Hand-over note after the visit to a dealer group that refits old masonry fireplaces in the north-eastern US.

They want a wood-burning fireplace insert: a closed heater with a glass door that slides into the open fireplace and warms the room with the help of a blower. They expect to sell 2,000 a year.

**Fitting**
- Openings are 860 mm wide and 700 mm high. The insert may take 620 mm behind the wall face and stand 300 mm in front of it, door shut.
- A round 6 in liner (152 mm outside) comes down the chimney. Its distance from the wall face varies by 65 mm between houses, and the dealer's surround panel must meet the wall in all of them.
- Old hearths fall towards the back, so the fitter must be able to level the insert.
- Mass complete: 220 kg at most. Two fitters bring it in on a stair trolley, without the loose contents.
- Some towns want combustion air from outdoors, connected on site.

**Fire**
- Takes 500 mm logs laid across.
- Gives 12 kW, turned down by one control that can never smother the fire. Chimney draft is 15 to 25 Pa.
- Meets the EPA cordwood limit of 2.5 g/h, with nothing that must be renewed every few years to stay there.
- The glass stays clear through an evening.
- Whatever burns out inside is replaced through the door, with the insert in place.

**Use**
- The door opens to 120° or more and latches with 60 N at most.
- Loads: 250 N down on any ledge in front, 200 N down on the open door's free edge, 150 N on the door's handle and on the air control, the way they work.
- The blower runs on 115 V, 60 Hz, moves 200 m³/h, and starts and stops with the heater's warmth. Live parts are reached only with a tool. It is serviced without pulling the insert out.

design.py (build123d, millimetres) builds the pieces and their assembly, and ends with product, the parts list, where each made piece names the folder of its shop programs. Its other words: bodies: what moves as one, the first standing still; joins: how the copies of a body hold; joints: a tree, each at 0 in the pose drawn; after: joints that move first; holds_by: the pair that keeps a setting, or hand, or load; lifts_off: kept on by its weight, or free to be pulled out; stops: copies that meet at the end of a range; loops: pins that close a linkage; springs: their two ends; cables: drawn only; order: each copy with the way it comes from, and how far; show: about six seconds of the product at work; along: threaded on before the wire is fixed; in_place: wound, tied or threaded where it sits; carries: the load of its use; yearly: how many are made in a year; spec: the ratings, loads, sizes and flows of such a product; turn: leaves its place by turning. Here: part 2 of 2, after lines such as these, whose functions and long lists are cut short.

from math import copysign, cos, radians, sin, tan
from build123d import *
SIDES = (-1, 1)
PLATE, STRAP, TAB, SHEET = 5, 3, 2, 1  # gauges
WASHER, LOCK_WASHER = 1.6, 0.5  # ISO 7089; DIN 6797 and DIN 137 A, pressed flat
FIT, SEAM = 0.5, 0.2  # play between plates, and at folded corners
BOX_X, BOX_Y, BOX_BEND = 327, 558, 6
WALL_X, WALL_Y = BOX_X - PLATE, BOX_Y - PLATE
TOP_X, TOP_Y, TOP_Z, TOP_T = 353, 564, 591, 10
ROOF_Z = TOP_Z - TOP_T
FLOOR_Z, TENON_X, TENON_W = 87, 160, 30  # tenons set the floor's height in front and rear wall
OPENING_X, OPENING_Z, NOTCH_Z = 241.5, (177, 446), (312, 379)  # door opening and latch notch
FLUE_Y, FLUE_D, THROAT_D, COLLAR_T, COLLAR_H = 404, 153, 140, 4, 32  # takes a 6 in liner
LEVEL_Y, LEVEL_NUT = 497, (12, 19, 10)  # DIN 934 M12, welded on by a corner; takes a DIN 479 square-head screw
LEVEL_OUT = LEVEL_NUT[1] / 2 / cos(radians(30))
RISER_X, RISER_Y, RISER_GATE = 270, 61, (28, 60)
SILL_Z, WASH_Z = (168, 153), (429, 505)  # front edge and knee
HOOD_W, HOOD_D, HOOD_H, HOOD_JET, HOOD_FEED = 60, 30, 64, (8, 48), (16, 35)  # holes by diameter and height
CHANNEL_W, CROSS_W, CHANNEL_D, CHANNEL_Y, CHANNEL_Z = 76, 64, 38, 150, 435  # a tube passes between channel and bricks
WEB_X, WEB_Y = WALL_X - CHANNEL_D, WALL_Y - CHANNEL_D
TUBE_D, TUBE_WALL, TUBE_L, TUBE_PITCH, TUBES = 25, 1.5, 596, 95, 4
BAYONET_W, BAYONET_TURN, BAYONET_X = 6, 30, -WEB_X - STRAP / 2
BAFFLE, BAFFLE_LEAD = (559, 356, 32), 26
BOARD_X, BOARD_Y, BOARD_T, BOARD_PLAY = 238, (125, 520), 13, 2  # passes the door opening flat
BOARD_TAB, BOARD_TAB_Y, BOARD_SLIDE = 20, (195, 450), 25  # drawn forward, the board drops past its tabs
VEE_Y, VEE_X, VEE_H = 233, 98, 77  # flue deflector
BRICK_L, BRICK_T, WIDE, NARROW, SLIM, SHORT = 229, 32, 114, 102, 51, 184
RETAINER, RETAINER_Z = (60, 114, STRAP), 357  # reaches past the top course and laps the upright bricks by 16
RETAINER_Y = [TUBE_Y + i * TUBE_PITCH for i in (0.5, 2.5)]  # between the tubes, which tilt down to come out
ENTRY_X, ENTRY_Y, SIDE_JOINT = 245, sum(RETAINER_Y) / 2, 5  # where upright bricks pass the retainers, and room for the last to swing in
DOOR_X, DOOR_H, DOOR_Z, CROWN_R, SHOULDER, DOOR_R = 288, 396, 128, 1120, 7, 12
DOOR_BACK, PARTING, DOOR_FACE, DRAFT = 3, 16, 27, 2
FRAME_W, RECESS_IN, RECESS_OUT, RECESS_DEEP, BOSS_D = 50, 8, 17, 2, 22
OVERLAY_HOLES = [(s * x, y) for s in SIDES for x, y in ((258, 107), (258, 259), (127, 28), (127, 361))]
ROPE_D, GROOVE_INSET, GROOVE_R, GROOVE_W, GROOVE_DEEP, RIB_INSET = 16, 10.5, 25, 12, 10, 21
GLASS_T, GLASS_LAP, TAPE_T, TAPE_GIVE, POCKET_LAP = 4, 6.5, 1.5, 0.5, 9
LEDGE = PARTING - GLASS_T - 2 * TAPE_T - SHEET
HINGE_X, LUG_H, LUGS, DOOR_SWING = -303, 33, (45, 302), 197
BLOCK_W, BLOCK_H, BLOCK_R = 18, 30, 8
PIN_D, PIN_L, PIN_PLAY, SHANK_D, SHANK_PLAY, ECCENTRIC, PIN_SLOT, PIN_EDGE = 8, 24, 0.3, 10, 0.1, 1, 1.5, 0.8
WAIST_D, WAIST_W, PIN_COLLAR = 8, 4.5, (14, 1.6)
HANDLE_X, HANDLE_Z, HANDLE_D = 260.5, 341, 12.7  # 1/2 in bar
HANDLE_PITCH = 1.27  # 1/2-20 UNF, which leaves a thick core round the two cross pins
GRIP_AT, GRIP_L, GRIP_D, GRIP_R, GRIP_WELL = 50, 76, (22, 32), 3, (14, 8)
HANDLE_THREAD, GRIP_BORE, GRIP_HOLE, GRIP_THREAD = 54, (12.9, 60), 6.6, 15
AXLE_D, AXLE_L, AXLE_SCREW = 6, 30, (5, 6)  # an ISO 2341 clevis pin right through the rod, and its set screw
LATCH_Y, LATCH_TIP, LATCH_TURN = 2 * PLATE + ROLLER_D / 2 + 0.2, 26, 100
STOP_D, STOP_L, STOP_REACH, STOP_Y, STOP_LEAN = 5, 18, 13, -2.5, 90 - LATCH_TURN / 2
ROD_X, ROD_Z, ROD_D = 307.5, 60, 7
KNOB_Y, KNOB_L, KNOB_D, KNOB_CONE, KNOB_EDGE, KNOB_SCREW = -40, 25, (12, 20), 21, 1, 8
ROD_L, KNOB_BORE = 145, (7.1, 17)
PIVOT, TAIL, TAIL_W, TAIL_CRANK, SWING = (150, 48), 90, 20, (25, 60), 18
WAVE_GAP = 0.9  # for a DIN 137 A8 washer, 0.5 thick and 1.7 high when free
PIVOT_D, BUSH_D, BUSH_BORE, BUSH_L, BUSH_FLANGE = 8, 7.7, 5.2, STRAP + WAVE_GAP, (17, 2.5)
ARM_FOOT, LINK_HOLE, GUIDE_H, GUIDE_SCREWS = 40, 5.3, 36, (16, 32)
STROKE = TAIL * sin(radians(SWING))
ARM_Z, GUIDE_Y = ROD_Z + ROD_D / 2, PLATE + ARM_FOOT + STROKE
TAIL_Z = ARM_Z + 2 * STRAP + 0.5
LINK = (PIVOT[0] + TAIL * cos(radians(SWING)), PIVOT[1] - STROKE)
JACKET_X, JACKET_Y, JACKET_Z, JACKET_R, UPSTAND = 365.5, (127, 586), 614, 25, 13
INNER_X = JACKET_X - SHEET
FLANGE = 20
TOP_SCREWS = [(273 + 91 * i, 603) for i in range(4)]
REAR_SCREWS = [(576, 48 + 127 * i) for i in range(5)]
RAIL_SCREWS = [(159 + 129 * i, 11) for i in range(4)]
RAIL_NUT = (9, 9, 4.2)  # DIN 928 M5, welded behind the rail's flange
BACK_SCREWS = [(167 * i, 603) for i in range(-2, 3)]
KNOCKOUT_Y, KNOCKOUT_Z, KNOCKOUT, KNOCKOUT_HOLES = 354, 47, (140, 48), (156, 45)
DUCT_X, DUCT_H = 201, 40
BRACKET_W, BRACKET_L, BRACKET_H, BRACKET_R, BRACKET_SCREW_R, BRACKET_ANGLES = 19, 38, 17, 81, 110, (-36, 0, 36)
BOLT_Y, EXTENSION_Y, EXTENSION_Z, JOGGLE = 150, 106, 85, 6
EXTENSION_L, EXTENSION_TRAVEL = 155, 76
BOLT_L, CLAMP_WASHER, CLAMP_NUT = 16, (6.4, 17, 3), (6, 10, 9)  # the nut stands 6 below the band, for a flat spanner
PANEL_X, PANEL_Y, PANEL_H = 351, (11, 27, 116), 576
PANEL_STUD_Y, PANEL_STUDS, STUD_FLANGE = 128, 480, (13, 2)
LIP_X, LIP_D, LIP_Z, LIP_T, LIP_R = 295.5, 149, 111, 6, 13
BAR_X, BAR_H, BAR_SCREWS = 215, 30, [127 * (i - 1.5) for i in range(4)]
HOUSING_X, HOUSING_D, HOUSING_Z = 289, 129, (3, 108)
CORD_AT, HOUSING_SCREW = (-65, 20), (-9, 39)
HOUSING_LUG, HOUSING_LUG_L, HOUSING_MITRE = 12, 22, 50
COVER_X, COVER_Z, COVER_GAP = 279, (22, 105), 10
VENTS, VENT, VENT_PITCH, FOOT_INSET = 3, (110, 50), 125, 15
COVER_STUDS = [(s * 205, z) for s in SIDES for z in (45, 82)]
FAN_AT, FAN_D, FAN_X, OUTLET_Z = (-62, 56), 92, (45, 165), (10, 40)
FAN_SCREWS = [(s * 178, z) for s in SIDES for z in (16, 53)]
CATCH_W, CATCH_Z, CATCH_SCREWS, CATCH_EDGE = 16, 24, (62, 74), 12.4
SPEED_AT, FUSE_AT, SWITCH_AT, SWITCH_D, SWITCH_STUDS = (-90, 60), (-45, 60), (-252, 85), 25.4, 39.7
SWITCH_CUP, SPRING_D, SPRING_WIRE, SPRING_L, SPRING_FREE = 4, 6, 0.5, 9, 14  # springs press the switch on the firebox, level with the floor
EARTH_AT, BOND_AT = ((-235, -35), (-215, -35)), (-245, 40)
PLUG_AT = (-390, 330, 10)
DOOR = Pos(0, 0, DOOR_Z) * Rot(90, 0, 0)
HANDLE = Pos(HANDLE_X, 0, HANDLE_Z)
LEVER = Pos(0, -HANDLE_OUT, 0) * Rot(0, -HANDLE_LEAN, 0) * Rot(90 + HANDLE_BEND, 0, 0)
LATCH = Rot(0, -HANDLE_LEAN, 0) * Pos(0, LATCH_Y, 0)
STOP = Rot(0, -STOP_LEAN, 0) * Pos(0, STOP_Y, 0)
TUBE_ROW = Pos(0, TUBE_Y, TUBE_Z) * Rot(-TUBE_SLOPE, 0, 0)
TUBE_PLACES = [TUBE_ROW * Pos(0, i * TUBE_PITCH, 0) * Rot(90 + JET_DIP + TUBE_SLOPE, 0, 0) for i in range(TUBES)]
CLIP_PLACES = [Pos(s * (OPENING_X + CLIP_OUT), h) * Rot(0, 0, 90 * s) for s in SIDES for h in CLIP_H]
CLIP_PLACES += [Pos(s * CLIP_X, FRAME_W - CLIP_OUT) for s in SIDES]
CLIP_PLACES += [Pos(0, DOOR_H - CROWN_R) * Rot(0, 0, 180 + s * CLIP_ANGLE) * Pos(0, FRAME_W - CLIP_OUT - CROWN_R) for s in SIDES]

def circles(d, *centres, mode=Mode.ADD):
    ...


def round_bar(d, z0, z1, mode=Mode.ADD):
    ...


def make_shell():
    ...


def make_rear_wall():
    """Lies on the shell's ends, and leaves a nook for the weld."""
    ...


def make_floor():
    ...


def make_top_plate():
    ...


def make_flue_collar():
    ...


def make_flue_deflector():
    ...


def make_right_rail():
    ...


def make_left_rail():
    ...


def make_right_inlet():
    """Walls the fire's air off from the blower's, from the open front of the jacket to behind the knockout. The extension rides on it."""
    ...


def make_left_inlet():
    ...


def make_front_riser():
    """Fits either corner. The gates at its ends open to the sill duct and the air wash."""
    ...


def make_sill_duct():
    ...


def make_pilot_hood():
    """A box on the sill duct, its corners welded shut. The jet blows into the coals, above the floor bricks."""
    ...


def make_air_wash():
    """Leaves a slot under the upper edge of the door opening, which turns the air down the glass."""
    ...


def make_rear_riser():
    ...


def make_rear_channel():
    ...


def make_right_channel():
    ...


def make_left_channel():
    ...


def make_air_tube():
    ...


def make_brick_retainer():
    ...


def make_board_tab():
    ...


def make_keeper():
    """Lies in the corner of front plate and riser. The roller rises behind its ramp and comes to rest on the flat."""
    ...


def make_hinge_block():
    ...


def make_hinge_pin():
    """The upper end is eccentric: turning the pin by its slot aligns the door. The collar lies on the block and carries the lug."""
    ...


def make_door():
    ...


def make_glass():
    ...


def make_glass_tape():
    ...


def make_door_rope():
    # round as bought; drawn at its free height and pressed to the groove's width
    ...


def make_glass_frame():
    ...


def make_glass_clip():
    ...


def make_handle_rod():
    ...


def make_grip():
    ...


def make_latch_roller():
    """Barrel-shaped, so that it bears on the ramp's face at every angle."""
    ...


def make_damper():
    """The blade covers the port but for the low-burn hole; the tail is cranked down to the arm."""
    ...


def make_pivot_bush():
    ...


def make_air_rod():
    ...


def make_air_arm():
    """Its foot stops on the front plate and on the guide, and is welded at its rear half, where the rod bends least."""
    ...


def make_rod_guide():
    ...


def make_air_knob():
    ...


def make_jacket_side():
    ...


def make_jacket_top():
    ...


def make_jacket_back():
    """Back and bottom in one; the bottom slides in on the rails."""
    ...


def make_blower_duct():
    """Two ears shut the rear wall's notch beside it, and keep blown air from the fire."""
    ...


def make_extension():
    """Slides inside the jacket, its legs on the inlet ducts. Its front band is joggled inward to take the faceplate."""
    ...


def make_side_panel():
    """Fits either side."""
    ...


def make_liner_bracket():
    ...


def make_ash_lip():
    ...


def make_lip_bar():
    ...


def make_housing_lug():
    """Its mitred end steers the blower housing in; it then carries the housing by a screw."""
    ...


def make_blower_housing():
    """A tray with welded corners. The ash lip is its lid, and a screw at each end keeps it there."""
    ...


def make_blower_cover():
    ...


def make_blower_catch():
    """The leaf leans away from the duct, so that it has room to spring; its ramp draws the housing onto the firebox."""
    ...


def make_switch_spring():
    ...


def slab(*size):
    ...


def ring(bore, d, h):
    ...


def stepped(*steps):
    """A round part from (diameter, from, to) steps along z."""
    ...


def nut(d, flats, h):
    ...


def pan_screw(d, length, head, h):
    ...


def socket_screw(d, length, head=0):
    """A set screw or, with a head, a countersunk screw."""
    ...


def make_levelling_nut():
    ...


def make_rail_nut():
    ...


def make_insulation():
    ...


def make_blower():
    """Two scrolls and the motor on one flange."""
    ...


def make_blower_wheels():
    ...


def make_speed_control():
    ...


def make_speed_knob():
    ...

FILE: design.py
def make_thermal_switch():
    with BuildPart() as switch:
        with BuildSketch():
            SlotCenterToCenter(SWITCH_STUDS, 11)
            circles(4.3, *[(s * SWITCH_STUDS / 2, 0) for s in SIDES], mode=Mode.SUBTRACT)
        extrude(amount=SHEET)
        round_bar(SWITCH_D, -SWITCH_CUP, 12)
        with Locations((-4, 0, 16), (4, 0, 16)):
            Box(0.8, 6.3, 8)
    return switch.part


def make_earth_terminal():
    with BuildPart() as terminal:
        add(ring(4.3, 8, SHEET))
        with Locations((0, -9)):
            add(slab(4, 12, SHEET))
    return terminal.part

def make_plug():
    with BuildPart() as plug:  # NEMA 5-15P
        Box(26, 36, 20)
        fillet(edges().filter_by(Axis.Y), 4)
        with Locations((-6.35, 26, 5.5), (6.35, 26, 5.5)):
            Box(1.5, 16, 6.3)
        with Locations((0, 28, -6.4)):
            Cylinder(2.4, 20, rotation=(90, 0, 0))
    return plug.part


# ---- Assembly

FRONT, BACK, DOWN = Rot(90, 0, 0), Rot(-90, 0, 0), Rot(180, 0, 0)
OUT = {s: Rot(0, 90 * s, 0) for s in SIDES}
EITHER = {-1: Rot(0, 180, 0), 1: Rot(0, 0, 0)}
BLOCKS = [Pos(HINGE_X + ECCENTRIC, -PARTING, DOOR_Z + h - PIN_COLLAR[1]) for h in LUGS]
PANELS = [Pos(s * BOX_X, 0, STRAP + PANEL_H / 2) * EITHER[s] for s in SIDES]
STUDS = [panel * Pos(STUD_FLANGE[1], PANEL_STUD_Y, s * PANEL_STUDS / 2) * OUT[1] for panel in PANELS for s in SIDES]
BRACKETS = [Pos(0, FLUE_Y, JACKET_Z) * Rot(0, 0, a) for a in BRACKET_ANGLES]
PANE = DOOR * Pos(0, 0, PARTING - TAPE_T - GLASS_T / 2)
WELL = HANDLE * LEVER * Pos(0, 0, GRIP_AT + GRIP_L - GRIP_WELL[1])
DAMPER = Pos(*PIVOT, FLOOR_Z - PLATE)
SPEED = Pos(SHEET - HOUSING_X, *SPEED_AT) * OUT[-1]
GLAND = Pos(-HOUSING_X, *CORD_AT) * OUT[-1]
SWITCH = Pos(SWITCH_AT[0], -SWITCH_CUP, SWITCH_AT[1]) * FRONT
FUSE = Pos(-HOUSING_X, *FUSE_AT) * OUT[-1]
EARTHS = [Pos(x, y, HOUSING_Z[0] + SHEET) for x, y in EARTH_AT]
BOND = Pos(BOND_AT[0], 0, BOND_AT[1]) * FRONT
SWITCH_EARS = [SWITCH * Pos(s * SWITCH_STUDS / 2, 0) for s in SIDES]
COVER_SEATS = [Pos(x, -HOUSING_D, z) * BACK for x, z in COVER_STUDS]
FAN_SEATS = [Pos(x, -SHEET, z) * BACK for x, z in FAN_SCREWS]
LOCKED = Pos(0, 0, SHEET + LOCK_WASHER)


def on_floor(x, y):
    return Pos(x, y, FLOOR_Z)


def on_rear(x, z=BRICK_L / 2, turn=0):
    return Pos(x, WALL_Y, FLOOR_Z + z) * FRONT * Rot(0, 0, turn)


def on_side(s, y, z=BRICK_L / 2, turn=0):
    return Pos(s * WALL_X, y, FLOOR_Z + z) * OUT[-s] * Rot(0, 0, 90 + turn)


COURSE, LINING_Y, CAP_Z = WIDE + 1, WALL_Y - BRICK_T - 0.5, BRICK_L + SLIM / 2
ROWS = [LINING_Y - BRICK_L / 2, LINING_Y - 1.5 * BRICK_L - 1]
BRICKS = {
    "Slim brick": [on_rear(s * (CHANNEL_W / 2 + COURSE), CAP_Z, 90) for s in SIDES]
    + [on_side(s, y, CAP_Z, 90) for s in SIDES for y in ROWS]
    + [on_rear(s * (WALL_X - 2 - SLIM / 2)) for s in SIDES],
    "Narrow brick": [on_side(s, LINING_Y - 3 * (WIDE + SIDE_JOINT) - NARROW / 2) for s in SIDES] + [on_floor(2 * s * COURSE, ROWS[1]) for s in SIDES],
    "Wide brick": [on_rear(s * (CHANNEL_W / 2 + (i + 0.5) * COURSE)) for s in SIDES for i in range(2)]
    + [on_side(s, LINING_Y - i * (WIDE + SIDE_JOINT) - WIDE / 2) for s in SIDES for i in range(3)]
    + [on_floor(i * COURSE, ROWS[0]) for i in (-2, -1, 1, 2)]
    + [on_floor(s * COURSE, ROWS[1]) for s in SIDES]
    + [on_floor(0, WEB_Y - BRICK_L / 2)],
    "Short brick": [on_floor(0, WEB_Y - BRICK_L - SHORT / 2 - 1)],
}

if __name__ == "__main__":
    riser, tube, retainer, tab, block, pin = make_front_riser(), make_air_tube(), make_brick_retainer(), make_board_tab(), make_hinge_block(), make_hinge_pin()
    frame, clip, side, panel, bracket, catch = make_glass_frame(), make_glass_clip(), make_jacket_side(), make_side_panel(), make_liner_bracket(), make_blower_catch()
    tapping, m4_screw, m4_nut, m6_nut, m6_washer = pan_screw(4.8, 13, 9.1, 4), pan_screw(4, 8, 8, 3.1), nut(4, 7, 3.2), nut(6, 10, 5.2), ring(6.4, 12, WASHER)
    m4_short, m4_lock, m5_screw = pan_screw(4, 6, 8, 3.1), ring(4.3, 8, LOCK_WASHER), pan_screw(5, 12, 9.5, 3.7)
    assembly = Compound(children=[
        Pos() * make_shell(),  # Shell
        Pos(0, BOX_Y, 0) * make_rear_wall(),  # Rear wall
        Pos(0, 0, FLOOR_Z) * make_floor(),  # Floor
        Pos(0, 0, TOP_Z) * make_top_plate(),  # Top plate
        Pos(0, FLUE_Y, TOP_Z) * make_flue_collar(),  # Flue collar
        Pos(0, VEE_Y, ROOF_Z) * make_flue_deflector(),  # Flue deflector
        Pos() * make_left_rail(),  # Left rail
        Pos() * make_right_rail(),  # Right rail
        Pos() * make_left_inlet(),  # Left inlet
        Pos() * make_right_inlet(),  # Right inlet
        *[Pos(s * (INNER_X + LEVEL_OUT), LEVEL_Y, 2 * STRAP) * make_levelling_nut() for s in SIDES],  # Levelling nut
        *[Pos(s * RISER_X, PLATE, (FLOOR_Z + ROOF_Z) / 2) * EITHER[s] * riser for s in SIDES],  # Front riser
        Pos(0, 0, FLOOR_Z) * make_sill_duct(),  # Sill duct
        Pos(0, RISER_Y, FLOOR_Z) * make_pilot_hood(),  # Pilot hood
        Pos(0, PLATE, ROOF_Z) * make_air_wash(),  # Air wash
        Pos(0, WEB_Y, FLOOR_Z) * make_rear_riser(),  # Rear riser
        Pos(0, WEB_Y, CHANNEL_Z - (CHANNEL_W - CROSS_W) / 2) * make_rear_channel(),  # Rear channel
        Pos(-WEB_X, 0, CHANNEL_Z) * make_left_channel(),  # Left channel
        Pos(WEB_X, 0, CHANNEL_Z) * make_right_channel(),  # Right channel
        *[place * tube for place in TUBE_PLACES],  # Air tube
        *[Pos(s * WEB_X, y, RETAINER_Z) * OUT[-s] * Rot(0, 0, 90) * retainer for s in SIDES for y in RETAINER_Y],  # Brick retainer
        *[Pos(s * (CHANNEL_W / 2 + COURSE), WEB_Y, RETAINER_Z) * FRONT * retainer for s in SIDES],  # Brick retainer
        *[Pos(s * WEB_X, RISER_Y + RETAINER[1] / 2, FLOOR_Z + BRICK_L) * OUT[-s] * retainer for s in SIDES],  # Brick retainer
        *[Pos(s * (BOARD_X + STRAP), y, ROOF_Z) * Rot(0, 0, 90 - 90 * s) * tab for s in SIDES for y in BOARD_TAB_Y],  # Board tab
        TUBE_ROW * Pos(0, BAFFLE[1] / 2 - BAFFLE_LEAD, TUBE_D / 2) * slab(*BAFFLE),  # Baffle
        Pos(0, 0, ROOF_Z - BOARD_T - BOARD_PLAY) * make_insulation(),  # Insulation
        *[place * slab(SLIM, BRICK_L, BRICK_T) for place in BRICKS["Slim brick"]],  # Slim brick
        *[place * slab(NARROW, BRICK_L, BRICK_T) for place in BRICKS["Narrow brick"]],  # Narrow brick
        *[place * slab(WIDE, BRICK_L, BRICK_T) for place in BRICKS["Wide brick"]],  # Wide brick
        *[place * slab(WIDE, SHORT, BRICK_T) for place in BRICKS["Short brick"]],  # Short brick

        HANDLE * Pos(0, 2 * PLATE, 0) * make_keeper(),  # Keeper
        *[place * block for place in BLOCKS],  # Hinge block
        *[place * pin for place in BLOCKS],  # Hinge pin
        *[place * Pos(-BLOCK_W / 2, 0, -BLOCK_H / 2) * OUT[-1] * socket_screw(4, 5) for place in BLOCKS],  # Hinge set screw
        DOOR * make_door(),  # Door
        DOOR * Pos(0, 0, DOOR_BACK + GROOVE_DEEP - ROPE_D / 2) * make_door_rope(),  # Door rope
        PANE * make_glass(),  # Glass
        PANE * make_glass_tape(),  # Glass tape
        *[DOOR * Pos(0, 0, LEDGE + SHEET / 2) * EITHER[s] * frame for s in SIDES],  # Glass frame
        *[DOOR * place * Pos(0, 0, LEDGE) * clip for place in CLIP_PLACES],  # Glass clip
        *[DOOR * place * Pos(0, 0, LEDGE - TAB) * DOWN * m4_screw for place in CLIP_PLACES],  # Clip screw
        *[DOOR * Pos(x, y, LEDGE) * DOWN * m5_screw for x, y in OVERLAY_HOLES],  # Overlay screw
        HANDLE * STOP * Pos(0, 0, STOP_REACH - STOP_L) * ring(STOP_D - 2, STOP_D, STOP_L),  # Stop pin
        HANDLE * make_handle_rod(),  # Handle rod
        HANDLE * LEVER * Pos(0, 0, GRIP_AT) * make_grip(),  # Grip
        WELL * m6_washer,  # Grip washer
        WELL * Pos(0, 0, WASHER) * ring(6.4, 12, LOCK_WASHER),  # Grip spring washer
        WELL * Pos(0, 0, WASHER + LOCK_WASHER) * pan_screw(6, 20, 12, 4.6),  # Grip screw
        HANDLE * LATCH * Pos(0, 0, AXLE_L / 2) * make_latch_roller(),  # Latch roller
        HANDLE * LATCH * Pos(0, 0, AXLE_L - HANDLE_D / 2) * stepped((AXLE_D - 0.04, -AXLE_L, 0), (10, 0, 2)),  # Latch pin
        HANDLE * Pos(0, LATCH_Y + AXLE_D / 2 + AXLE_SCREW[1], 0) * BACK * socket_screw(*AXLE_SCREW),  # Latch screw
        DAMPER * Rot(0, 0, -SWING) * make_damper(),  # Damper
        DAMPER * make_pivot_bush(),  # Pivot bush
        DAMPER * Pos(0, 0, -STRAP - (WAVE_GAP + LOCK_WASHER) / 2) * ring(8.4, 16, LOCK_WASHER),  # Wave washer
        DAMPER * DOWN * Pos(0, 0, BUSH_L + BUSH_FLANGE[1]) * ring(5.3, 10, 0.6),  # Pivot lock washer
        DAMPER * DOWN * Pos(0, 0, BUSH_L + BUSH_FLANGE[1] + 0.6) * m5_screw,  # Pivot screw
        Pos(*LINK, ARM_Z) * stepped((8, -2, 0), (5, 0, 6.6), (4, 6.6, 7.35), (5, 7.35, 9)),  # Link pin
        Pos(*LINK, TAIL_Z + 0.1) * ring(4, 9, 0.7),  # Link clip
        Pos(ROD_X, KNOB_Y - KNOB_BORE[1], ROD_Z) * BACK * make_air_rod(),  # Air rod
        Pos(ROD_X, PLATE, ARM_Z) * make_air_arm(),  # Air arm
        Pos(WALL_X, GUIDE_Y, ROD_Z) * make_rod_guide(),  # Rod guide
        *[Pos(BOX_X, GUIDE_Y + y, ROD_Z) * OUT[1] * tapping for y in GUIDE_SCREWS],  # Guide screw
        Pos(ROD_X, KNOB_Y, ROD_Z) * FRONT * make_air_knob(),  # Air knob
        Pos(ROD_X + ROD_D / 2 + 4, KNOB_Y - KNOB_SCREW, ROD_Z) * OUT[1] * socket_screw(4, 4),  # Knob set screw
        *[place * panel for place in PANELS],  # Side panel
        *[place * stepped((STUD_FLANGE[0], -STUD_FLANGE[1], 0), (6, 0, 10)) for place in STUDS],  # Panel stud
        *[place * Pos(0, 0, SHEET) * m6_nut for place in STUDS],  # Panel nut
        Pos(0, 0, STRAP) * make_jacket_back(),  # Jacket back
        Pos(0, 0, STRAP + SHEET) * make_blower_duct(),  # Blower duct
        *[Pos(s * DUCT_X, 0, CATCH_Z) * EITHER[s] * catch for s in SIDES],  # Blower catch
        *[Pos(s * (DUCT_X + SHEET), y, CATCH_Z) * OUT[s] * tapping for s in SIDES for y in CATCH_SCREWS],  # Catch screw
        Pos(0, 0, JACKET_Z) * make_jacket_top(),  # Jacket top
        *[Pos(s * (JACKET_X - SHEET / 2), 0, 0) * side for s in SIDES],  # Jacket side
        *[Pos(s * JACKET_X, y, z) * OUT[s] * tapping for s in SIDES for y, z in TOP_SCREWS + REAR_SCREWS],  # Jacket screw
        *[Pos(x, JACKET_Y[1], z) * BACK * tapping for x, z in BACK_SCREWS],  # Jacket screw
        *[Pos(s * JACKET_X, y, z) * OUT[s] * m5_screw for s in SIDES for y, z in RAIL_SCREWS],  # Rail screw
        *[Pos(s * (INNER_X - STRAP), y, z) * OUT[-s] * make_rail_nut() for s in SIDES for y, z in RAIL_SCREWS],  # Rail nut
        Pos(0, 0, JACKET_Z - SHEET) * make_extension(),  # Extension
        Pos(0, BOLT_Y, JACKET_Z) * stepped((14, 0, 2.5), (6, -BOLT_L, 0)),  # Clamp bolt
        Pos(0, BOLT_Y, JACKET_Z - 2 * SHEET) * DOWN * ring(*CLAMP_WASHER),  # Clamp washer
        Pos(0, BOLT_Y, JACKET_Z - 2 * SHEET - CLAMP_WASHER[2]) * DOWN * nut(*CLAMP_NUT),  # Clamp nut
        *[place * Pos(0, -BRACKET_R) * bracket for place in BRACKETS],  # Liner bracket
        *[place * Pos(0, -BRACKET_SCREW_R, TAB) * tapping for place in BRACKETS],  # Bracket screw
        Pos(0, 0, LIP_Z) * make_ash_lip(),  # Ash lip
        Pos(0, -LIP_T, LIP_Z - BAR_H / 2) * FRONT * make_lip_bar(),  # Lip bar
        *[Pos(x, -LIP_T, LIP_Z - BAR_H / 2) * FRONT * socket_screw(5, 12, 11.2) for x in BAR_SCREWS],  # Lip screw
        *[Pos(s * (HOUSING_X - SHEET - SEAM - HOUSING_LUG / 2), 0, HOUSING_SCREW[1]) * EITHER[s] * make_housing_lug() for s in SIDES],  # Housing lug
        Pos() * make_blower_housing(),  # Blower housing
        *[Pos(s * HOUSING_X, *HOUSING_SCREW) * OUT[s] * pan_screw(4, 10, 7.6, 2.2) for s in SIDES],  # Housing screw
        *[Pos(s * (HOUSING_X - FOOT_INSET), y, HOUSING_Z[0]) * stepped((10, -3, 0)) for s in SIDES for y in (FOOT_INSET - HOUSING_D, -FOOT_INSET)],  # Housing foot
        Pos(0, -HOUSING_D - COVER_GAP, 0) * make_blower_cover(),  # Blower cover
        *[place * stepped((6, -COVER_GAP, 0), (4, -6, 0, Mode.SUBTRACT)) for place in COVER_SEATS],  # Cover standoff
        *[place * LOCKED * m4_short for place in COVER_SEATS],  # Cover screw
        Pos(0, -SHEET, 0) * make_blower(),  # Blower
        Pos(0, FAN_AT[0] - SHEET, FAN_AT[1]) * OUT[1] * make_blower_wheels(),  # Blower wheels
        *[place * LOCKED * m4_short for place in FAN_SEATS],  # Blower screw
        SPEED * make_speed_control(),  # Speed control
        SPEED * stepped((6, 0, 19)),  # Speed spindle
        SPEED * Pos(0, 0, SHEET) * nut(10, 16, 5),  # Speed nut
        SPEED * Pos(0, 0, 9) * make_speed_knob(),  # Speed knob
        SWITCH * make_thermal_switch(),  # Thermal switch
        *[place * Pos(0, 0, -SWITCH_CUP) * stepped((4, 0, 20)) for place in SWITCH_EARS],  # Switch stud
        *[place * Pos(0, 0, SHEET) * make_switch_spring() for place in SWITCH_EARS],  # Switch spring
        *[place * Pos(0, 0, SHEET + SPRING_L) * nut(4, 7, 4.2) for place in SWITCH_EARS],  # Switch nut
        *[place * Pos(0, 0, -SHEET) * stepped((4, 0, 8)) for place in EARTHS],  # Earth stud
        *[place * make_earth_terminal() for place in (*EARTHS, BOND)],  # Earth terminal
        *[place * LOCKED * m4_nut for place in EARTHS],  # Earth nut
        BOND * LOCKED * m4_short,  # Earth screw
        *[place * Pos(0, 0, SHEET) * m4_lock for place in (*COVER_SEATS, *FAN_SEATS, *EARTHS, BOND)],  # Lock washer
        FUSE * stepped((15, 0, 10), (12, -24, 0), (3, -32, -24)),  # Fuse holder
        FUSE * Pos(0, 0, -SHEET) * DOWN * nut(12, 18, 6),  # Fuse nut
        GLAND * stepped((16, -8, 25), (20, 0, 3.5), (21.2, 5.5, 21), (10, -8, 25, Mode.SUBTRACT)),  # Cord gland
        GLAND * Pos(0, 0, -SHEET) * DOWN * nut(16, 24, 8),  # Gland nut
        Pos(*PLUG_AT) * make_plug(),  # Plug
    ])


def made(name, material, finish, **more):
    return {"folder": name.lower().replace(" ", "_"), "material": material, "finish": finish, **more}


def bought(name, material, finish, **more):
    return {"bought": name, "material": material, "finish": finish, **more}


def thread(male, d, pitch, end, start=(0, 0, 0)):
    return {"male": male, "d": d, "pitch": pitch, "from": start, "to": end}


def copies(name, last, first=1):
    return [f"{name}-{i}" for i in range(first, last + 1)]


def joined(how, base, *others):
    return [[other, base, how] for other in others]


def put(way, travel, *names):
    return {"put": list(names), "from": way, "travel": travel}


def release(place):
    """The move that takes a brick from behind the retainers: down for the top course, along the wall for an upright."""
    x, y, z = place.position
    if z > FLOOR_Z + BRICK_L:
        return Vector(0, 0, -2 * SLIM)
    if abs(x) > WEB_X and y < WEB_Y:
        return Vector(0, ENTRY_Y - y)
    return Vector(copysign(ENTRY_X, x) - x, 0) if y > WEB_Y and abs(x) < ENTRY_X else Vector()


def lay(name, place):
    """A brick goes in through the door. The last upright of each side is tucked behind its retainer and swung to the wall."""
    inward, middle = Plane(place).z_dir, Vector(0, ENTRY_Y, sum(OPENING_Z) / 2 - 15)
    moves = [move for move in (release(place), inward * 45) if move.length]
    step = {"put": [name], "path": [*moves, middle - sum(moves, place.position), Vector(0, -WALL_Y, 0)]}
    if name in ("Wide brick-6", "Wide brick-9"):
        step["turn"] = {"at": place.position + inward * BRICK_T + Vector(0, WIDE / 2), "axis": [0, 0, inward.X], "angle": 20}
    return step


def wire(d, finish, *points):
    return {"d": d, "finish": finish, "through": [["frame", *point] for point in points]}


BLACK, ZINC = "#3a3b3d paint", "zinc steel"
UP, UNDER, LEFT, RIGHT, AHEAD, BEHIND = [0, 0, 1], [0, 0, -1], [-1, 0, 0], [1, 0, 0], [0, -1, 0], [0, 1, 0]
PLATES = ["Shell", "Rear wall", "Floor", "Top plate", "Flue collar", "Flue deflector", "Left rail", "Right rail", "Front riser", "Sill duct",
          "Pilot hood", "Air wash", "Rear riser", "Rear channel", "Left channel", "Right channel", "Brick retainer", "Board tab", "Keeper",
          "Hinge block", "Ash lip", "Lip bar", "Left inlet", "Right inlet", "Housing lug"]
FAN = "twin-cage blower 115 V 60 Hz 1.1 A 144 CFM, motor with thermal protector"
CONTROL = "rotary fan speed control with off switch 115 V 2.5 A"
LAID = [(f"{name}-{i}", place) for name, places in BRICKS.items() for i, place in enumerate(places, 1)]
LAID.sort(key=lambda brick: (round(Plane(brick[1]).z_dir.dot(Vector(0, 1, 1))), -brick[1].position.Z, -release(brick[1]).length))  # rear, sides, floor
ALONG_GRIP = Plane(LEVER).z_dir
CORD_END, CRIMP = Vector(20 - HOUSING_X, *CORD_AT), Pos(0, -14, 1.5)
INLET = [PANEL_X, JACKET_Y[0] + PLATE, KNOCKOUT_Z]

product = {
    "name": "Wood-burning fireplace insert",
    "yearly": 2000,
    "pieces": {
        **{name: made(name, "mild steel S235", BLACK) for name in PLATES},
        **{name: made(name, "steel DC01", BLACK) for name in ("Extension", "Side panel", "Blower housing", "Blower cover", "Glass frame", "Glass clip")},
        **{name: made(name, "galvanised steel DX51D", ZINC) for name in ("Jacket top", "Jacket back", "Jacket side", "Blower duct", "Liner bracket", "Rod guide")},
        **{name: made(name, "free-cutting steel 11SMnPb30", ZINC) for name in ("Hinge pin", "Pivot bush")},
        "Air knob": made("Air knob", "free-cutting steel 11SMnPb30", BLACK),
        "Air rod": made("Air rod", "structural steel S355", ZINC),  # bright drawn S355J2C+C, as is the handle rod
        "Air arm": made("Air arm", "mild steel S235", ZINC),
        "Damper": made("Damper", "steel DC01", ZINC),
        "Latch roller": made("Latch roller", "stainless steel 303", "stainless steel"),
        "Door": made("Door", "cast iron", BLACK, threads=[thread(False, HANDLE_D, HANDLE_PITCH, *[(HANDLE_X, HANDLE_Z - DOOR_Z, z) for z in (LEDGE, DOOR_FACE - RECESS_DEEP)])]),
        "Handle rod": made("Handle rod", "structural steel S355", BLACK, threads=[thread(True, HANDLE_D, HANDLE_PITCH, (0, LATCH_TIP, 0), (0, LATCH_TIP - HANDLE_THREAD, 0))]),
        "Air tube": made("Air tube", "stainless steel 304", "stainless steel"),
        "Blower catch": made("Blower catch", "stainless spring steel 301", "stainless steel"),
        "Switch spring": made("Switch spring", "stainless steel 304", "stainless steel"),
        "Grip": made("Grip", "maple", "black paint"),
        # boards and bricks are bare, and their finish only gives their colour
        "Baffle": bought("ceramic fibre board 559 x 356 x 32, 1260 C", "ceramic fibre", "#e8e4da paint", grams=2200),
        "Insulation": bought("ceramic fibre board 476 x 395 x 13, 1260 C, die-cut", "ceramic fibre", "#e8e4da paint", grams=620),
        "Wide brick": bought("firebrick 229 x 114 x 32", "fireclay ceramic", "#d2b98c paint", grams=1600),
        "Narrow brick": bought("firebrick 229 x 102 x 32", "fireclay ceramic", "#d2b98c paint", grams=1400),
        "Slim brick": bought("firebrick 229 x 51 x 32", "fireclay ceramic", "#d2b98c paint", grams=700),
        "Short brick": bought("firebrick 184 x 114 x 32", "fireclay ceramic", "#d2b98c paint", grams=1300),
        "Glass": bought("glass-ceramic pane 4 mm, 760 C, cut to shape", "glass", "clear"),
        "Glass tape": bought("woven fibreglass gasket tape 19 mm", "fibreglass fabric", "black fabric", grams=30),
        "Door rope": bought("braided fibreglass gasket rope 16 mm, soft: at most 0.4 N per mm of length when pressed by 3 mm", "fibreglass fabric", "grey fabric", grams=150),
        "Levelling nut": bought("DIN 934 nut M12, unplated", "steel", BLACK, threads=[thread(False, 12, 1.75, (0, 0, 10))]),
        "Rail nut": bought("DIN 928 square weld nut M5", "steel", BLACK, threads=[thread(False, 5, 0.8, (0, 0, RAIL_NUT[2]))]),
        "Panel stud": bought("large-flange weld stud M6x10, flange 13", "steel", BLACK, threads=[thread(True, 6, 1, (0, 0, 10))]),
        "Cover standoff": bought("ISO 13918 tapped weld stud M4x10", "steel", BLACK, threads=[thread(False, 4, 0.7, (0, 0, -6))]),
        "Clamp bolt": bought("DIN 34817 weld bolt M6x16", "steel", "steel", threads=[thread(True, 6, 1, (0, 0, -BOLT_L))]),
        "Clamp washer": bought("DIN 7349 thick washer M6", "steel", ZINC),
        "Clamp nut": bought("DIN 6330 high hexagon nut M6", "steel", ZINC, threads=[thread(False, 6, 1, (0, 0, CLAMP_NUT[2]))]),
        "Switch nut": bought("DIN 980 all-metal lock nut M4", "steel", ZINC, threads=[thread(False, 4, 0.7, (0, 0, 4.2))]),
        "Latch pin": bought("ISO 2341 A clevis pin 6 x 30, hardened and tempered", "steel C45", "blackened steel"),
        "Stop pin": bought("ISO 8752 spring pin 5 x 18, hardened stainless", "stainless steel 420", "stainless steel"),
        "Link pin": bought("grooved clevis pin 5 x 9", "steel", ZINC),
        "Blower": bought(FAN, "steel", ZINC, grams=1400, threads=[thread(False, 4, 0.7, (x, 0, z), (x, -4, z)) for x, z in FAN_SCREWS]),
        "Blower wheels": bought(FAN, "steel", ZINC, grams=250),
        "Speed control": bought(CONTROL, "bakelite", "black plastic", grams=60, threads=[thread(True, 10, 0.75, (0, 0, 8))]),
        "Speed spindle": bought(CONTROL, "steel", ZINC),
        "Speed knob": bought("push-on knob 24 mm for a 6 mm knurled spindle", "PA6", "black plastic"),
        "Thermal switch": bought("ceramic thermal switch, 3/4 in disc, 115 V, closes at 43 C", "ceramic", "white plastic", grams=10),
        "Earth terminal": bought("ring terminal M4", "copper", "copper"),
        "Lock washer": bought("DIN 6797 toothed lock washer M4", "spring steel", ZINC),
        "Pivot lock washer": bought("DIN 6797 toothed lock washer M5", "spring steel", ZINC),
        "Fuse holder": bought("panel fuse holder, cap released by screwdriver, with a 5 x 20 fuse, T 2 A 250 V", "bakelite", "black plastic", grams=8, threads=[thread(True, 12, 1, (0, 0, -10))]),
        "Plug": bought("mains plug NEMA 5-15P on an 18-3 SJT cord", "PVC", "black plastic"),

        **{name: {"bought": "TAPPING 4.8x13"} for name in ("Jacket screw", "Bracket screw", "Guide screw", "Catch screw")},

        **{name: {"bought": "ISO7045 M4x6"} for name in ("Earth screw", "Cover screw", "Blower screw")},
        **{name: {"bought": "ISO7045 M5x12"} for name in ("Overlay screw", "Rail screw", "Pivot screw")},
        **{name: {"bought": size} for name, size in {
            "Hinge set screw": "ISO4026 M4x5", "Latch screw": "ISO4026 M5x6", "Knob set screw": "ISO4026 M4x4", "Grip screw": "ISO7045 M6x20", "Grip washer": "ISO7089 M6",
            "Grip spring washer": "DIN137 M6", "Clip screw": "ISO7045 M4x8", "Wave washer": "DIN137 M8", "Link clip": "DIN6799 4", "Lip screw": "ISO10642 M5x12",
            "Panel nut": "ISO4032 M6", "Housing screw": "ISO7380 M4x10", "Fuse nut": "ISO4035 M12x1",
            "Switch stud": "STUD M4x20", "Earth stud": "STUD M4x8", "Earth nut": "ISO4032 M4",
            "Speed nut": "ISO4035 M10x0.75", "Cord gland": "GLAND M16", "Gland nut": "ISO4035 M16x1.5", "Housing foot": "FOOT 10x3"}.items()},
    },
    "bodies": {
        "frame": [],
        "door": ["Door-1", "Door rope-1", "Glass-1", "Glass tape-1", *copies("Overlay screw", 8), *copies("Glass frame", 2), *copies("Glass clip", 8), *copies("Clip screw", 8)],
        "handle": ["Handle rod-1", "Grip-1", "Grip washer-1", "Grip spring washer-1", "Grip screw-1", "Stop pin-1", "Latch pin-1", "Latch screw-1",
                   "Latch roller-1"],  # the roller also spins on its pin
        "rod": ["Air rod-1", "Air arm-1", "Air knob-1", "Knob set screw-1"],
        "damper": ["Damper-1", "Link pin-1", "Link clip-1"],
        "extension": ["Extension-1"],
        "clamp": ["Clamp nut-1"],
        "knob": ["Speed spindle-1", "Speed knob-1"],
        "wheels": ["Blower wheels-1"],
    },
    "joins": [
        # MIG welds
        *joined("weld", "Shell-1", "Floor-1", "Rear wall-1", "Top plate-1", "Left rail-1", "Right rail-1", "Sill duct-1", "Left channel-1", "Right channel-1"),
        *joined("weld", "Shell-1", "Left inlet-1", "Right inlet-1", "Keeper-1", *copies("Front riser", 2), *copies("Hinge block", 2), *copies("Housing lug", 2)),
        *joined("weld", "Floor-1", "Rear wall-1", "Rear riser-1", "Sill duct-1", "Pilot hood-1", *copies("Front riser", 2)),
        *joined("weld", "Top plate-1", "Rear wall-1", "Flue collar-1", "Flue deflector-1", "Air wash-1", *copies("Front riser", 2), *copies("Board tab", 4)),
        *joined("weld", "Front riser-1", "Sill duct-1", "Air wash-1", "Brick retainer-7"),
        *joined("weld", "Front riser-2", "Sill duct-1", "Air wash-1", "Brick retainer-8", "Keeper-1"),
        *joined("weld", "Rear wall-1", "Rear riser-1", "Rear channel-1", "Left channel-1", "Right channel-1"),
        *joined("weld", "Rear channel-1", "Rear riser-1", "Left channel-1", "Right channel-1", *copies("Brick retainer", 6, 5)),
        *joined("weld", "Left channel-1", *copies("Brick retainer", 2)),
        *joined("weld", "Right channel-1", *copies("Brick retainer", 4, 3)),
        ["Pilot hood-1", "Sill duct-1", "weld"],
        *joined("weld", "Left rail-1", "Levelling nut-1", "Left inlet-1"),
        *joined("weld", "Right rail-1", "Levelling nut-2", "Right inlet-1"),
        ["Air arm-1", "Air rod-1", "weld"],
        ["Lip bar-1", "Ash lip-1", "weld"],  # stitched, so that the lip stays flat
        # spot, projection and stud welds
        ["Blower duct-1", "Jacket back-1", "weld"], ["Clamp bolt-1", "Jacket top-1", "weld"],
        *joined("weld", "Left rail-1", *copies("Rail nut", 4)),
        *joined("weld", "Right rail-1", *copies("Rail nut", 8, 5)),
        *joined("weld", "Shell-1", *copies("Panel stud", 4)),
        *joined("weld", "Blower cover-1", *copies("Cover standoff", 4)),
        # the lining lies dry
        *joined("rests", "Floor-1", *[name for name, place in LAID if place.position.Z < FLOOR_Z + BRICK_L]),
        *[[f"Slim brick-{i}", f"Wide brick-{k}", "rests"] for i, below in enumerate(((1, 2), (3, 4), (5, 6), (7,), (8, 9), (10,)), 1) for k in below],
        ["Slim brick-4", "Narrow brick-1", "rests"], ["Slim brick-6", "Narrow brick-2", "rests"],
        *[["Baffle-1", tube, "rests"] for tube in copies("Air tube", TUBES)],
        *[["Insulation-1", tab, "rests"] for tab in copies("Board tab", 4)],
        ["Door rope-1", "Door-1", "glue"],  # high-temperature silicone
        ["Glass tape-1", "Glass-1", "glue"],  # self-adhesive
        ["Stop pin-1", "Handle rod-1", "press"],  # 5.4 across when free, drawn as fitted
        ["Speed knob-1", "Speed spindle-1", "press"],  # on the spindle's knurl
        *joined("press", "Blower housing-1", *copies("Earth stud", 2), *copies("Switch stud", 2)),  # self-clinching
        *joined("glue", "Blower housing-1", *copies("Housing foot", 4)),  # self-adhesive
        *[["Blower housing-1", catch, "snap"] for catch in copies("Blower catch", 2)],
    ],
    # Settings made with a tool have no joint: the eccentric pins, the tubes' bayonets, and the handle's extra turn with its stop pin drawn
    "joints": [
        {"name": "door", "type": "hinge", "on": "frame", "moves": "door", "at": [HINGE_X, -PARTING, DOOR_Z], "axis": UNDER, "range": [0, DOOR_SWING],
         "after": {"handle": LATCH_TURN}, "lifts_off": True, "holds_by": ["Latch roller-1", "Keeper-1"]},  # the rope takes up the 0.2 between them
        {"name": "handle", "type": "screw", "on": "door", "moves": "handle", "at": HANDLE.position, "axis": AHEAD, "pitch": HANDLE_PITCH, "range": [0, LATCH_TURN],
         "holds_by": "hand"},
        {"name": "air", "type": "slide", "on": "frame", "moves": "rod", "at": [ROD_X, 0, ROD_Z], "axis": BEHIND, "range": [0, STROKE]},
        {"name": "damper", "type": "hinge", "on": "frame", "moves": "damper", "at": DAMPER.position, "axis": UP, "holds_by": ["Wave washer-1", "Damper-1"]},
        # one turn frees the extension; the nut can be run right off
        {"name": "clamp", "type": "screw", "on": "frame", "moves": "clamp", "at": [0, BOLT_Y, JACKET_Z], "axis": UNDER, "pitch": 1, "range": [0, 360]},
        {"name": "extension", "type": "slide", "on": "frame", "moves": "extension", "at": [0, BOLT_Y, JACKET_Z], "axis": AHEAD, "range": [0, EXTENSION_TRAVEL],
         "after": {"clamp": 360}, "holds_by": ["Clamp washer-1", "Extension-1"]},
        {"name": "speed", "type": "hinge", "on": "frame", "moves": "knob", "at": SPEED.position, "axis": RIGHT, "range": [0, 270],
         "holds_by": ["Speed control-1", "Speed spindle-1"]},
        {"name": "blower", "type": "hinge", "on": "frame", "moves": "wheels", "at": [0, FAN_AT[0] - SHEET, FAN_AT[1]], "axis": RIGHT},
    ],
    "loops": [{"type": "slot", "between": ["rod", "damper"], "at": [*LINK, ARM_Z], "axis": UP, "along": RIGHT}],
    "stops": [
        {"joint": "door", "at": 0, "between": ["Door rope-1", "Shell-1"]},
        {"joint": "door", "at": DOOR_SWING, "between": ["Door-1", "Shell-1"]},  # once built in, the grip meets the wall at about 175
        *[{"joint": "handle", "at": at, "between": ["Stop pin-1", "Door-1"]} for at in (0, LATCH_TURN)],
        {"joint": "air", "at": 0, "between": ["Air arm-1", "Shell-1"]},
        {"joint": "air", "at": STROKE, "between": ["Air arm-1", "Rod guide-1"]},
        *[{"joint": "extension", "at": at, "between": ["Extension-1", "Clamp bolt-1"]} for at in (0, EXTENSION_TRAVEL)],
    ],
    "springs": [{"copy": name, "from": ["frame", (ear * Pos(0, 0, SHEET)).position], "to": ["frame", (ear * Pos(0, 0, SHEET + SPRING_L)).position]}
                for name, ear in zip(copies("Switch spring", 2), SWITCH_EARS)],
    "cables": [
        wire(8, "black rubber", ((Pos(*PLUG_AT) * Pos(0, -18)).position, AHEAD), ([PLUG_AT[0], 150, 4], AHEAD), ((GLAND * Pos(0, 0, 25)).position, RIGHT), (CORD_END, RIGHT)),
        # leads for 200 C; live runs through fuse, speed control, thermal switch and motor
        wire(2.5, "black plastic", (CORD_END, RIGHT), ((FUSE * Pos(0, 0, -32)).position, LEFT)),
        wire(2.5, "black plastic", ((FUSE * Pos(0, -6, -20)).position, AHEAD), ((SPEED * Pos(-10, 20, -32)).position, AHEAD), ((SPEED * Pos(-10, 0, -24)).position, LEFT)),
        wire(2.5, "black plastic", ((SPEED * Pos(10, 0, -24)).position, RIGHT), ((SWITCH * Pos(-4, 0, 20)).position, BEHIND)),
        wire(2.5, "black plastic", ((SWITCH * Pos(4, 0, 20)).position, AHEAD), ([-FAN_X[1], -22, 98], RIGHT), ([-FAN_X[0], -22, 98], RIGHT), ([-8, -22, FAN_AT[1] + 20], UNDER)),
        wire(2.5, "white plastic", (CORD_END, RIGHT), ([-FAN_X[1] - 20, -30, 102], RIGHT), ([-FAN_X[0], -30, 102], RIGHT), ([8, -30, FAN_AT[1] + 20], UNDER)),  # neutral
        wire(2.5, "green plastic", (CORD_END, RIGHT), ((EARTHS[0] * CRIMP).position, BEHIND)),  # earth; toothed washers carry it on to motor and cover
        wire(2.5, "green plastic", ((EARTHS[1] * CRIMP).position, AHEAD), ([-200, -105, 30], UP), ([-240, -40, 25], BEHIND),
             ((BOND * CRIMP).position, BEHIND)),  # earths the firebox, with slack to draw the unscrewed housing forward
    ],
    "order": [
        {"put": ["Left rail-1", "Right rail-1"]},
        put(UP, 30, *copies("Rail nut", 8)),
        put(UP, 50, "Shell-1", *copies("Levelling nut", 2)),
        put(BEHIND, 600, "Floor-1"),
        put(UP, 520, *copies("Front riser", 2)),
        put(BEHIND, 600, "Sill duct-1", "Air wash-1", "Keeper-1"),
        put(BEHIND, 600, "Pilot hood-1", *copies("Brick retainer", 8, 7)),
        put(AHEAD, 40, *copies("Hinge block", 2), *copies("Housing lug", 2)),
        put(UP, 600, "Left inlet-1", "Right inlet-1"),
        put(LEFT, 80, *copies("Panel stud", 2)),
        put(RIGHT, 80, *copies("Panel stud", 4, 3)),
        {"group": "top", "steps": [{"put": ["Top plate-1"]}, put(UP, 40, "Flue collar-1"), put(UNDER, 40, "Flue deflector-1", *copies("Board tab", 4))]},
        put(UP, 100, "@top"),  # its inner seams are welded through the open back
        # insulation, baffle and tubes really go in once the firebox is painted, the last two tilted through the door
        {"put": ["Insulation-1"], "path": [[0, -BOARD_SLIDE, 0], [0, 0, -300], [0, -600, 0]]},
        {"group": "secondary air", "steps": [
            {"put": ["Left channel-1"]},
            *[{**put(RIGHT, 40, name), "turn": {"at": place.position, "axis": LEFT, "angle": BAYONET_TURN}} for name, place in zip(copies("Air tube", TUBES), TUBE_PLACES)],
            put(RIGHT, 40, "Right channel-1"),
            put(UNDER, 60, *copies("Brick retainer", 4))]},
        put(BEHIND, 450, "@secondary air"),
        put(BEHIND, 450, "Baffle-1"),
        {"group": "rear", "steps": [
            {"put": ["Rear wall-1"]},
            put(AHEAD, 40, "Rear channel-1"),
            put(AHEAD, 60, "Rear riser-1", *copies("Brick retainer", 6, 5))]},
        put(BEHIND, 60, "@rear"),
        *[put(UNDER, 100, name) for name in ("Damper-1", "Wave washer-1", "Pivot bush-1", "Pivot lock washer-1", "Pivot screw-1")],
        {"group": "air rod", "steps": [{"put": ["Air rod-1"]}, put(UP, 20, "Air arm-1")]},
        {"put": ["@air rod"], "path": [[0, 80, 0], [-50, 0, 0], [0, 0, -100]]},
        put(UNDER, 100, "Link pin-1"),
        {"put": ["Link clip-1"], "path": [[0, 40, 0], [0, 0, -100]]},
        {"put": ["Rod guide-1"], "path": [[0, 80, 0], [-50, 0, 0], [0, 0, -100]]},
        put(RIGHT, 80, *copies("Guide screw", 2)),
        put(AHEAD, 40, "Air knob-1"),
        put(RIGHT, 80, "Knob set screw-1"),
        *[{"put": [name], "path": [[26 * s, 0, 0], [0, -200, 0]]} for s, name in zip(SIDES, copies("Side panel", 2))],
        put(LEFT, 80, *copies("Panel nut", 2)),
        put(RIGHT, 80, *copies("Panel nut", 4, 3)),
        {"group": "back", "steps": [
            {"put": ["Blower duct-1"]},
            put(UP, 40, *copies("Blower catch", 2)),
            put(LEFT, 20, *copies("Catch screw", 2)),
            put(RIGHT, 20, *copies("Catch screw", 4, 3)),
            put(BEHIND, 600, "Jacket back-1")]},
        put(BEHIND, 600, "@back"),
        {"group": "hood", "steps": [
            {"put": ["Jacket top-1"]},
            put(UP, 30, "Clamp bolt-1"),
            *[put(UNDER, 30, name) for name in ("Extension-1", "Clamp washer-1", "Clamp nut-1")]]},
        put(UP, 560, "@hood"),
        put(BEHIND, 30, *copies("Jacket screw", 23, 19)),
        put(UP, JACKET_Z, *copies("Jacket side", 2)),
        put(LEFT, 40, *copies("Jacket screw", 9), *copies("Rail screw", 4)),
        put(RIGHT, 40, *copies("Jacket screw", 18, 10), *copies("Rail screw", 8, 5)),
        *[lay(name, place) for name, place in LAID],
        {"group": "pane", "steps": [{"put": ["Glass-1"]}, {"put": ["Glass tape-1"], "in_place": "wound"}]},
        {"group": "door", "steps": [
            {"put": ["Door-1"]},
            put(BEHIND, 30, "@pane"),
            *[put(BEHIND, 30, name) for name in ("Glass frame-1", "Glass frame-2", "Door rope-1")],
            *[put(BEHIND, 30, *copies(name, 8)) for name in ("Glass clip", "Clip screw", "Overlay screw")],
            put(AHEAD, 60, "Handle rod-1"),
            {"put": ["Stop pin-1"], "path": [Plane(STOP).z_dir * 25, [0, 40, 0]]},
            put(BEHIND, 40, "Latch roller-1"),
            {"put": ["Latch pin-1"], "path": [Plane(LATCH).z_dir * 35, [0, 40, 0]]},
            put(BEHIND, 20, "Latch screw-1"),
            *[put(ALONG_GRIP, 80, name) for name in ("Grip-1", "Grip washer-1", "Grip spring washer-1", "Grip screw-1")]]},
        {"put": copies("Hinge pin", 2), "path": [[0, 0, LUG_H], [0, -80, 0]]},
        put(LEFT, 80, *copies("Hinge set screw", 2)),
        # the door is lowered onto its pins while open, and swung shut with the handle lifted
        {"put": ["@door"], "turn": {"at": [HINGE_X, -PARTING, 0], "axis": UNDER, "angle": 90}, "path": [[0, 0, PIN_L], [0, -100, 0]]},
        {"group": "ash lip", "steps": [{"put": ["Ash lip-1"]}, put(UNDER, 20, "Lip bar-1")]},
        put(AHEAD, 200, "@ash lip"),
        put(AHEAD, 200, *copies("Lip screw", 4)),
        {"group": "cover", "steps": [{"put": ["Blower cover-1"]}, put(BEHIND, 20, *copies("Cover standoff", 4))]},
        {"group": "blower box", "steps": [
            {"put": ["Blower housing-1"]},
            put(BEHIND, 30, *copies("Switch stud", 2)),
            put(UNDER, 20, *copies("Earth stud", 2), *copies("Housing foot", 4)),
            put(AHEAD, 20, "@cover"),
            *[{"put": copies(name, 4), "path": [[0, 20, 0], [0, 0, 100]]} for name in ("Lock washer", "Cover screw")],
            *[{"put": names, "path": [[0, -30, 0], [0, 0, 100]]} for names in (["Thermal switch-1"], copies("Switch spring", 2), copies("Switch nut", 2))],
            put(LEFT, 20, "Cord gland-1"),
            {"put": ["Gland nut-1"], "path": [[20, 0, 0], [0, 0, 120]]},
            put(LEFT, 40, "Fuse holder-1"),
            {"put": ["Fuse nut-1"], "path": [[40, 0, 0], [0, 0, 100]]},
            {"put": ["Speed control-1", "Speed spindle-1"], "path": [[25, 0, 0], [0, 0, 100]]},
            put(LEFT, 40, "Speed nut-1"),
            put(LEFT, 40, "Speed knob-1"),
            *[put(UP, 120, *names) for names in (copies("Earth terminal", 2), copies("Lock washer", 10, 9), copies("Earth nut", 2))],
            put(UP, 120, "Blower-1", "Blower wheels-1"),
            put(BEHIND, 20, *copies("Lock washer", 8, 5)),
            put(BEHIND, 20, *copies("Blower screw", 4))]},
        *[put(AHEAD, 200, name) for name in ("Earth terminal-3", "Lock washer-11", "Earth screw-1")],
        put(AHEAD, 200, "@blower box"),
        put(LEFT, 120, "Housing screw-1"),
        put(RIGHT, 120, "Housing screw-2"),
        put(LEFT, 40, "Plug-1"),
        put(UP, 50, *copies("Liner bracket", 3)),
        put(UP, 50, *copies("Bracket screw", 3)),
    ],
    "show": [
        {"move": {"handle": LATCH_TURN}, "seconds": 0.8},
        {"move": {"door": 110}, "seconds": 1.5},
        {"move": {"door": 0}, "seconds": 1.5},
        {"move": {"handle": 0}, "seconds": 0.8},
        {"move": {"air": STROKE}, "seconds": 0.8},
        {"move": {"speed": 140, "blower": 1080}, "seconds": 0.8},
    ],
    "carries": [{"on": ["Floor-1"], "newtons": 250}],  # a full load of cordwood
    "spec": {
        "size": [773, 735, 631], "grams": 185000, "volts": 115, "watts": 127,
        "hot": {tube: 700 for tube in copies("Air tube", TUBES)},
        "work": [{"drive": "air", "by": "hand", "out": "damper", "travel": SWING}],
        "loads": [{"on": "Ash lip-1", "newtons": 250, "way": UNDER}, {"on": "Door-1", "newtons": 200, "way": UNDER},
                  {"joint": "handle", "newtons": 150}, {"joint": "air", "newtons": 150}],
        "flows": [  # driven by 15 to 25 Pa of draft, or by the blower
            {"of": "primary air", "bar": 0, "in": INLET, "out": [0, 2 * PLATE, WASH_Z[1]], "open": {"air": 0}, "bore": 20},
            {"of": "pilot air", "bar": 0, "in": INLET, "out": [0, RISER_Y + HOOD_D - STRAP / 2, FLOOR_Z + HOOD_JET[1]], "open": {"air": 0}, "bore": 6},
            {"of": "secondary air", "bar": 0, "in": INLET, "out": TUBE_ROW.position, "bore": 20},
            {"of": "flue gas", "bar": 0, "in": [0, WALL_Y / 2, sum(OPENING_Z) / 2], "out": [0, FLUE_Y, TOP_Z + COLLAR_H / 2], "bore": 60},
            {"of": "room air", "bar": 0, "in": [(FAN_X[1] + HOUSING_X) / 2, *FAN_AT], "out": [(BOX_X + JACKET_X) / 2, BOLT_Y, ROOF_Z - FLANGE], "bore": 20},
        ],
    },
}
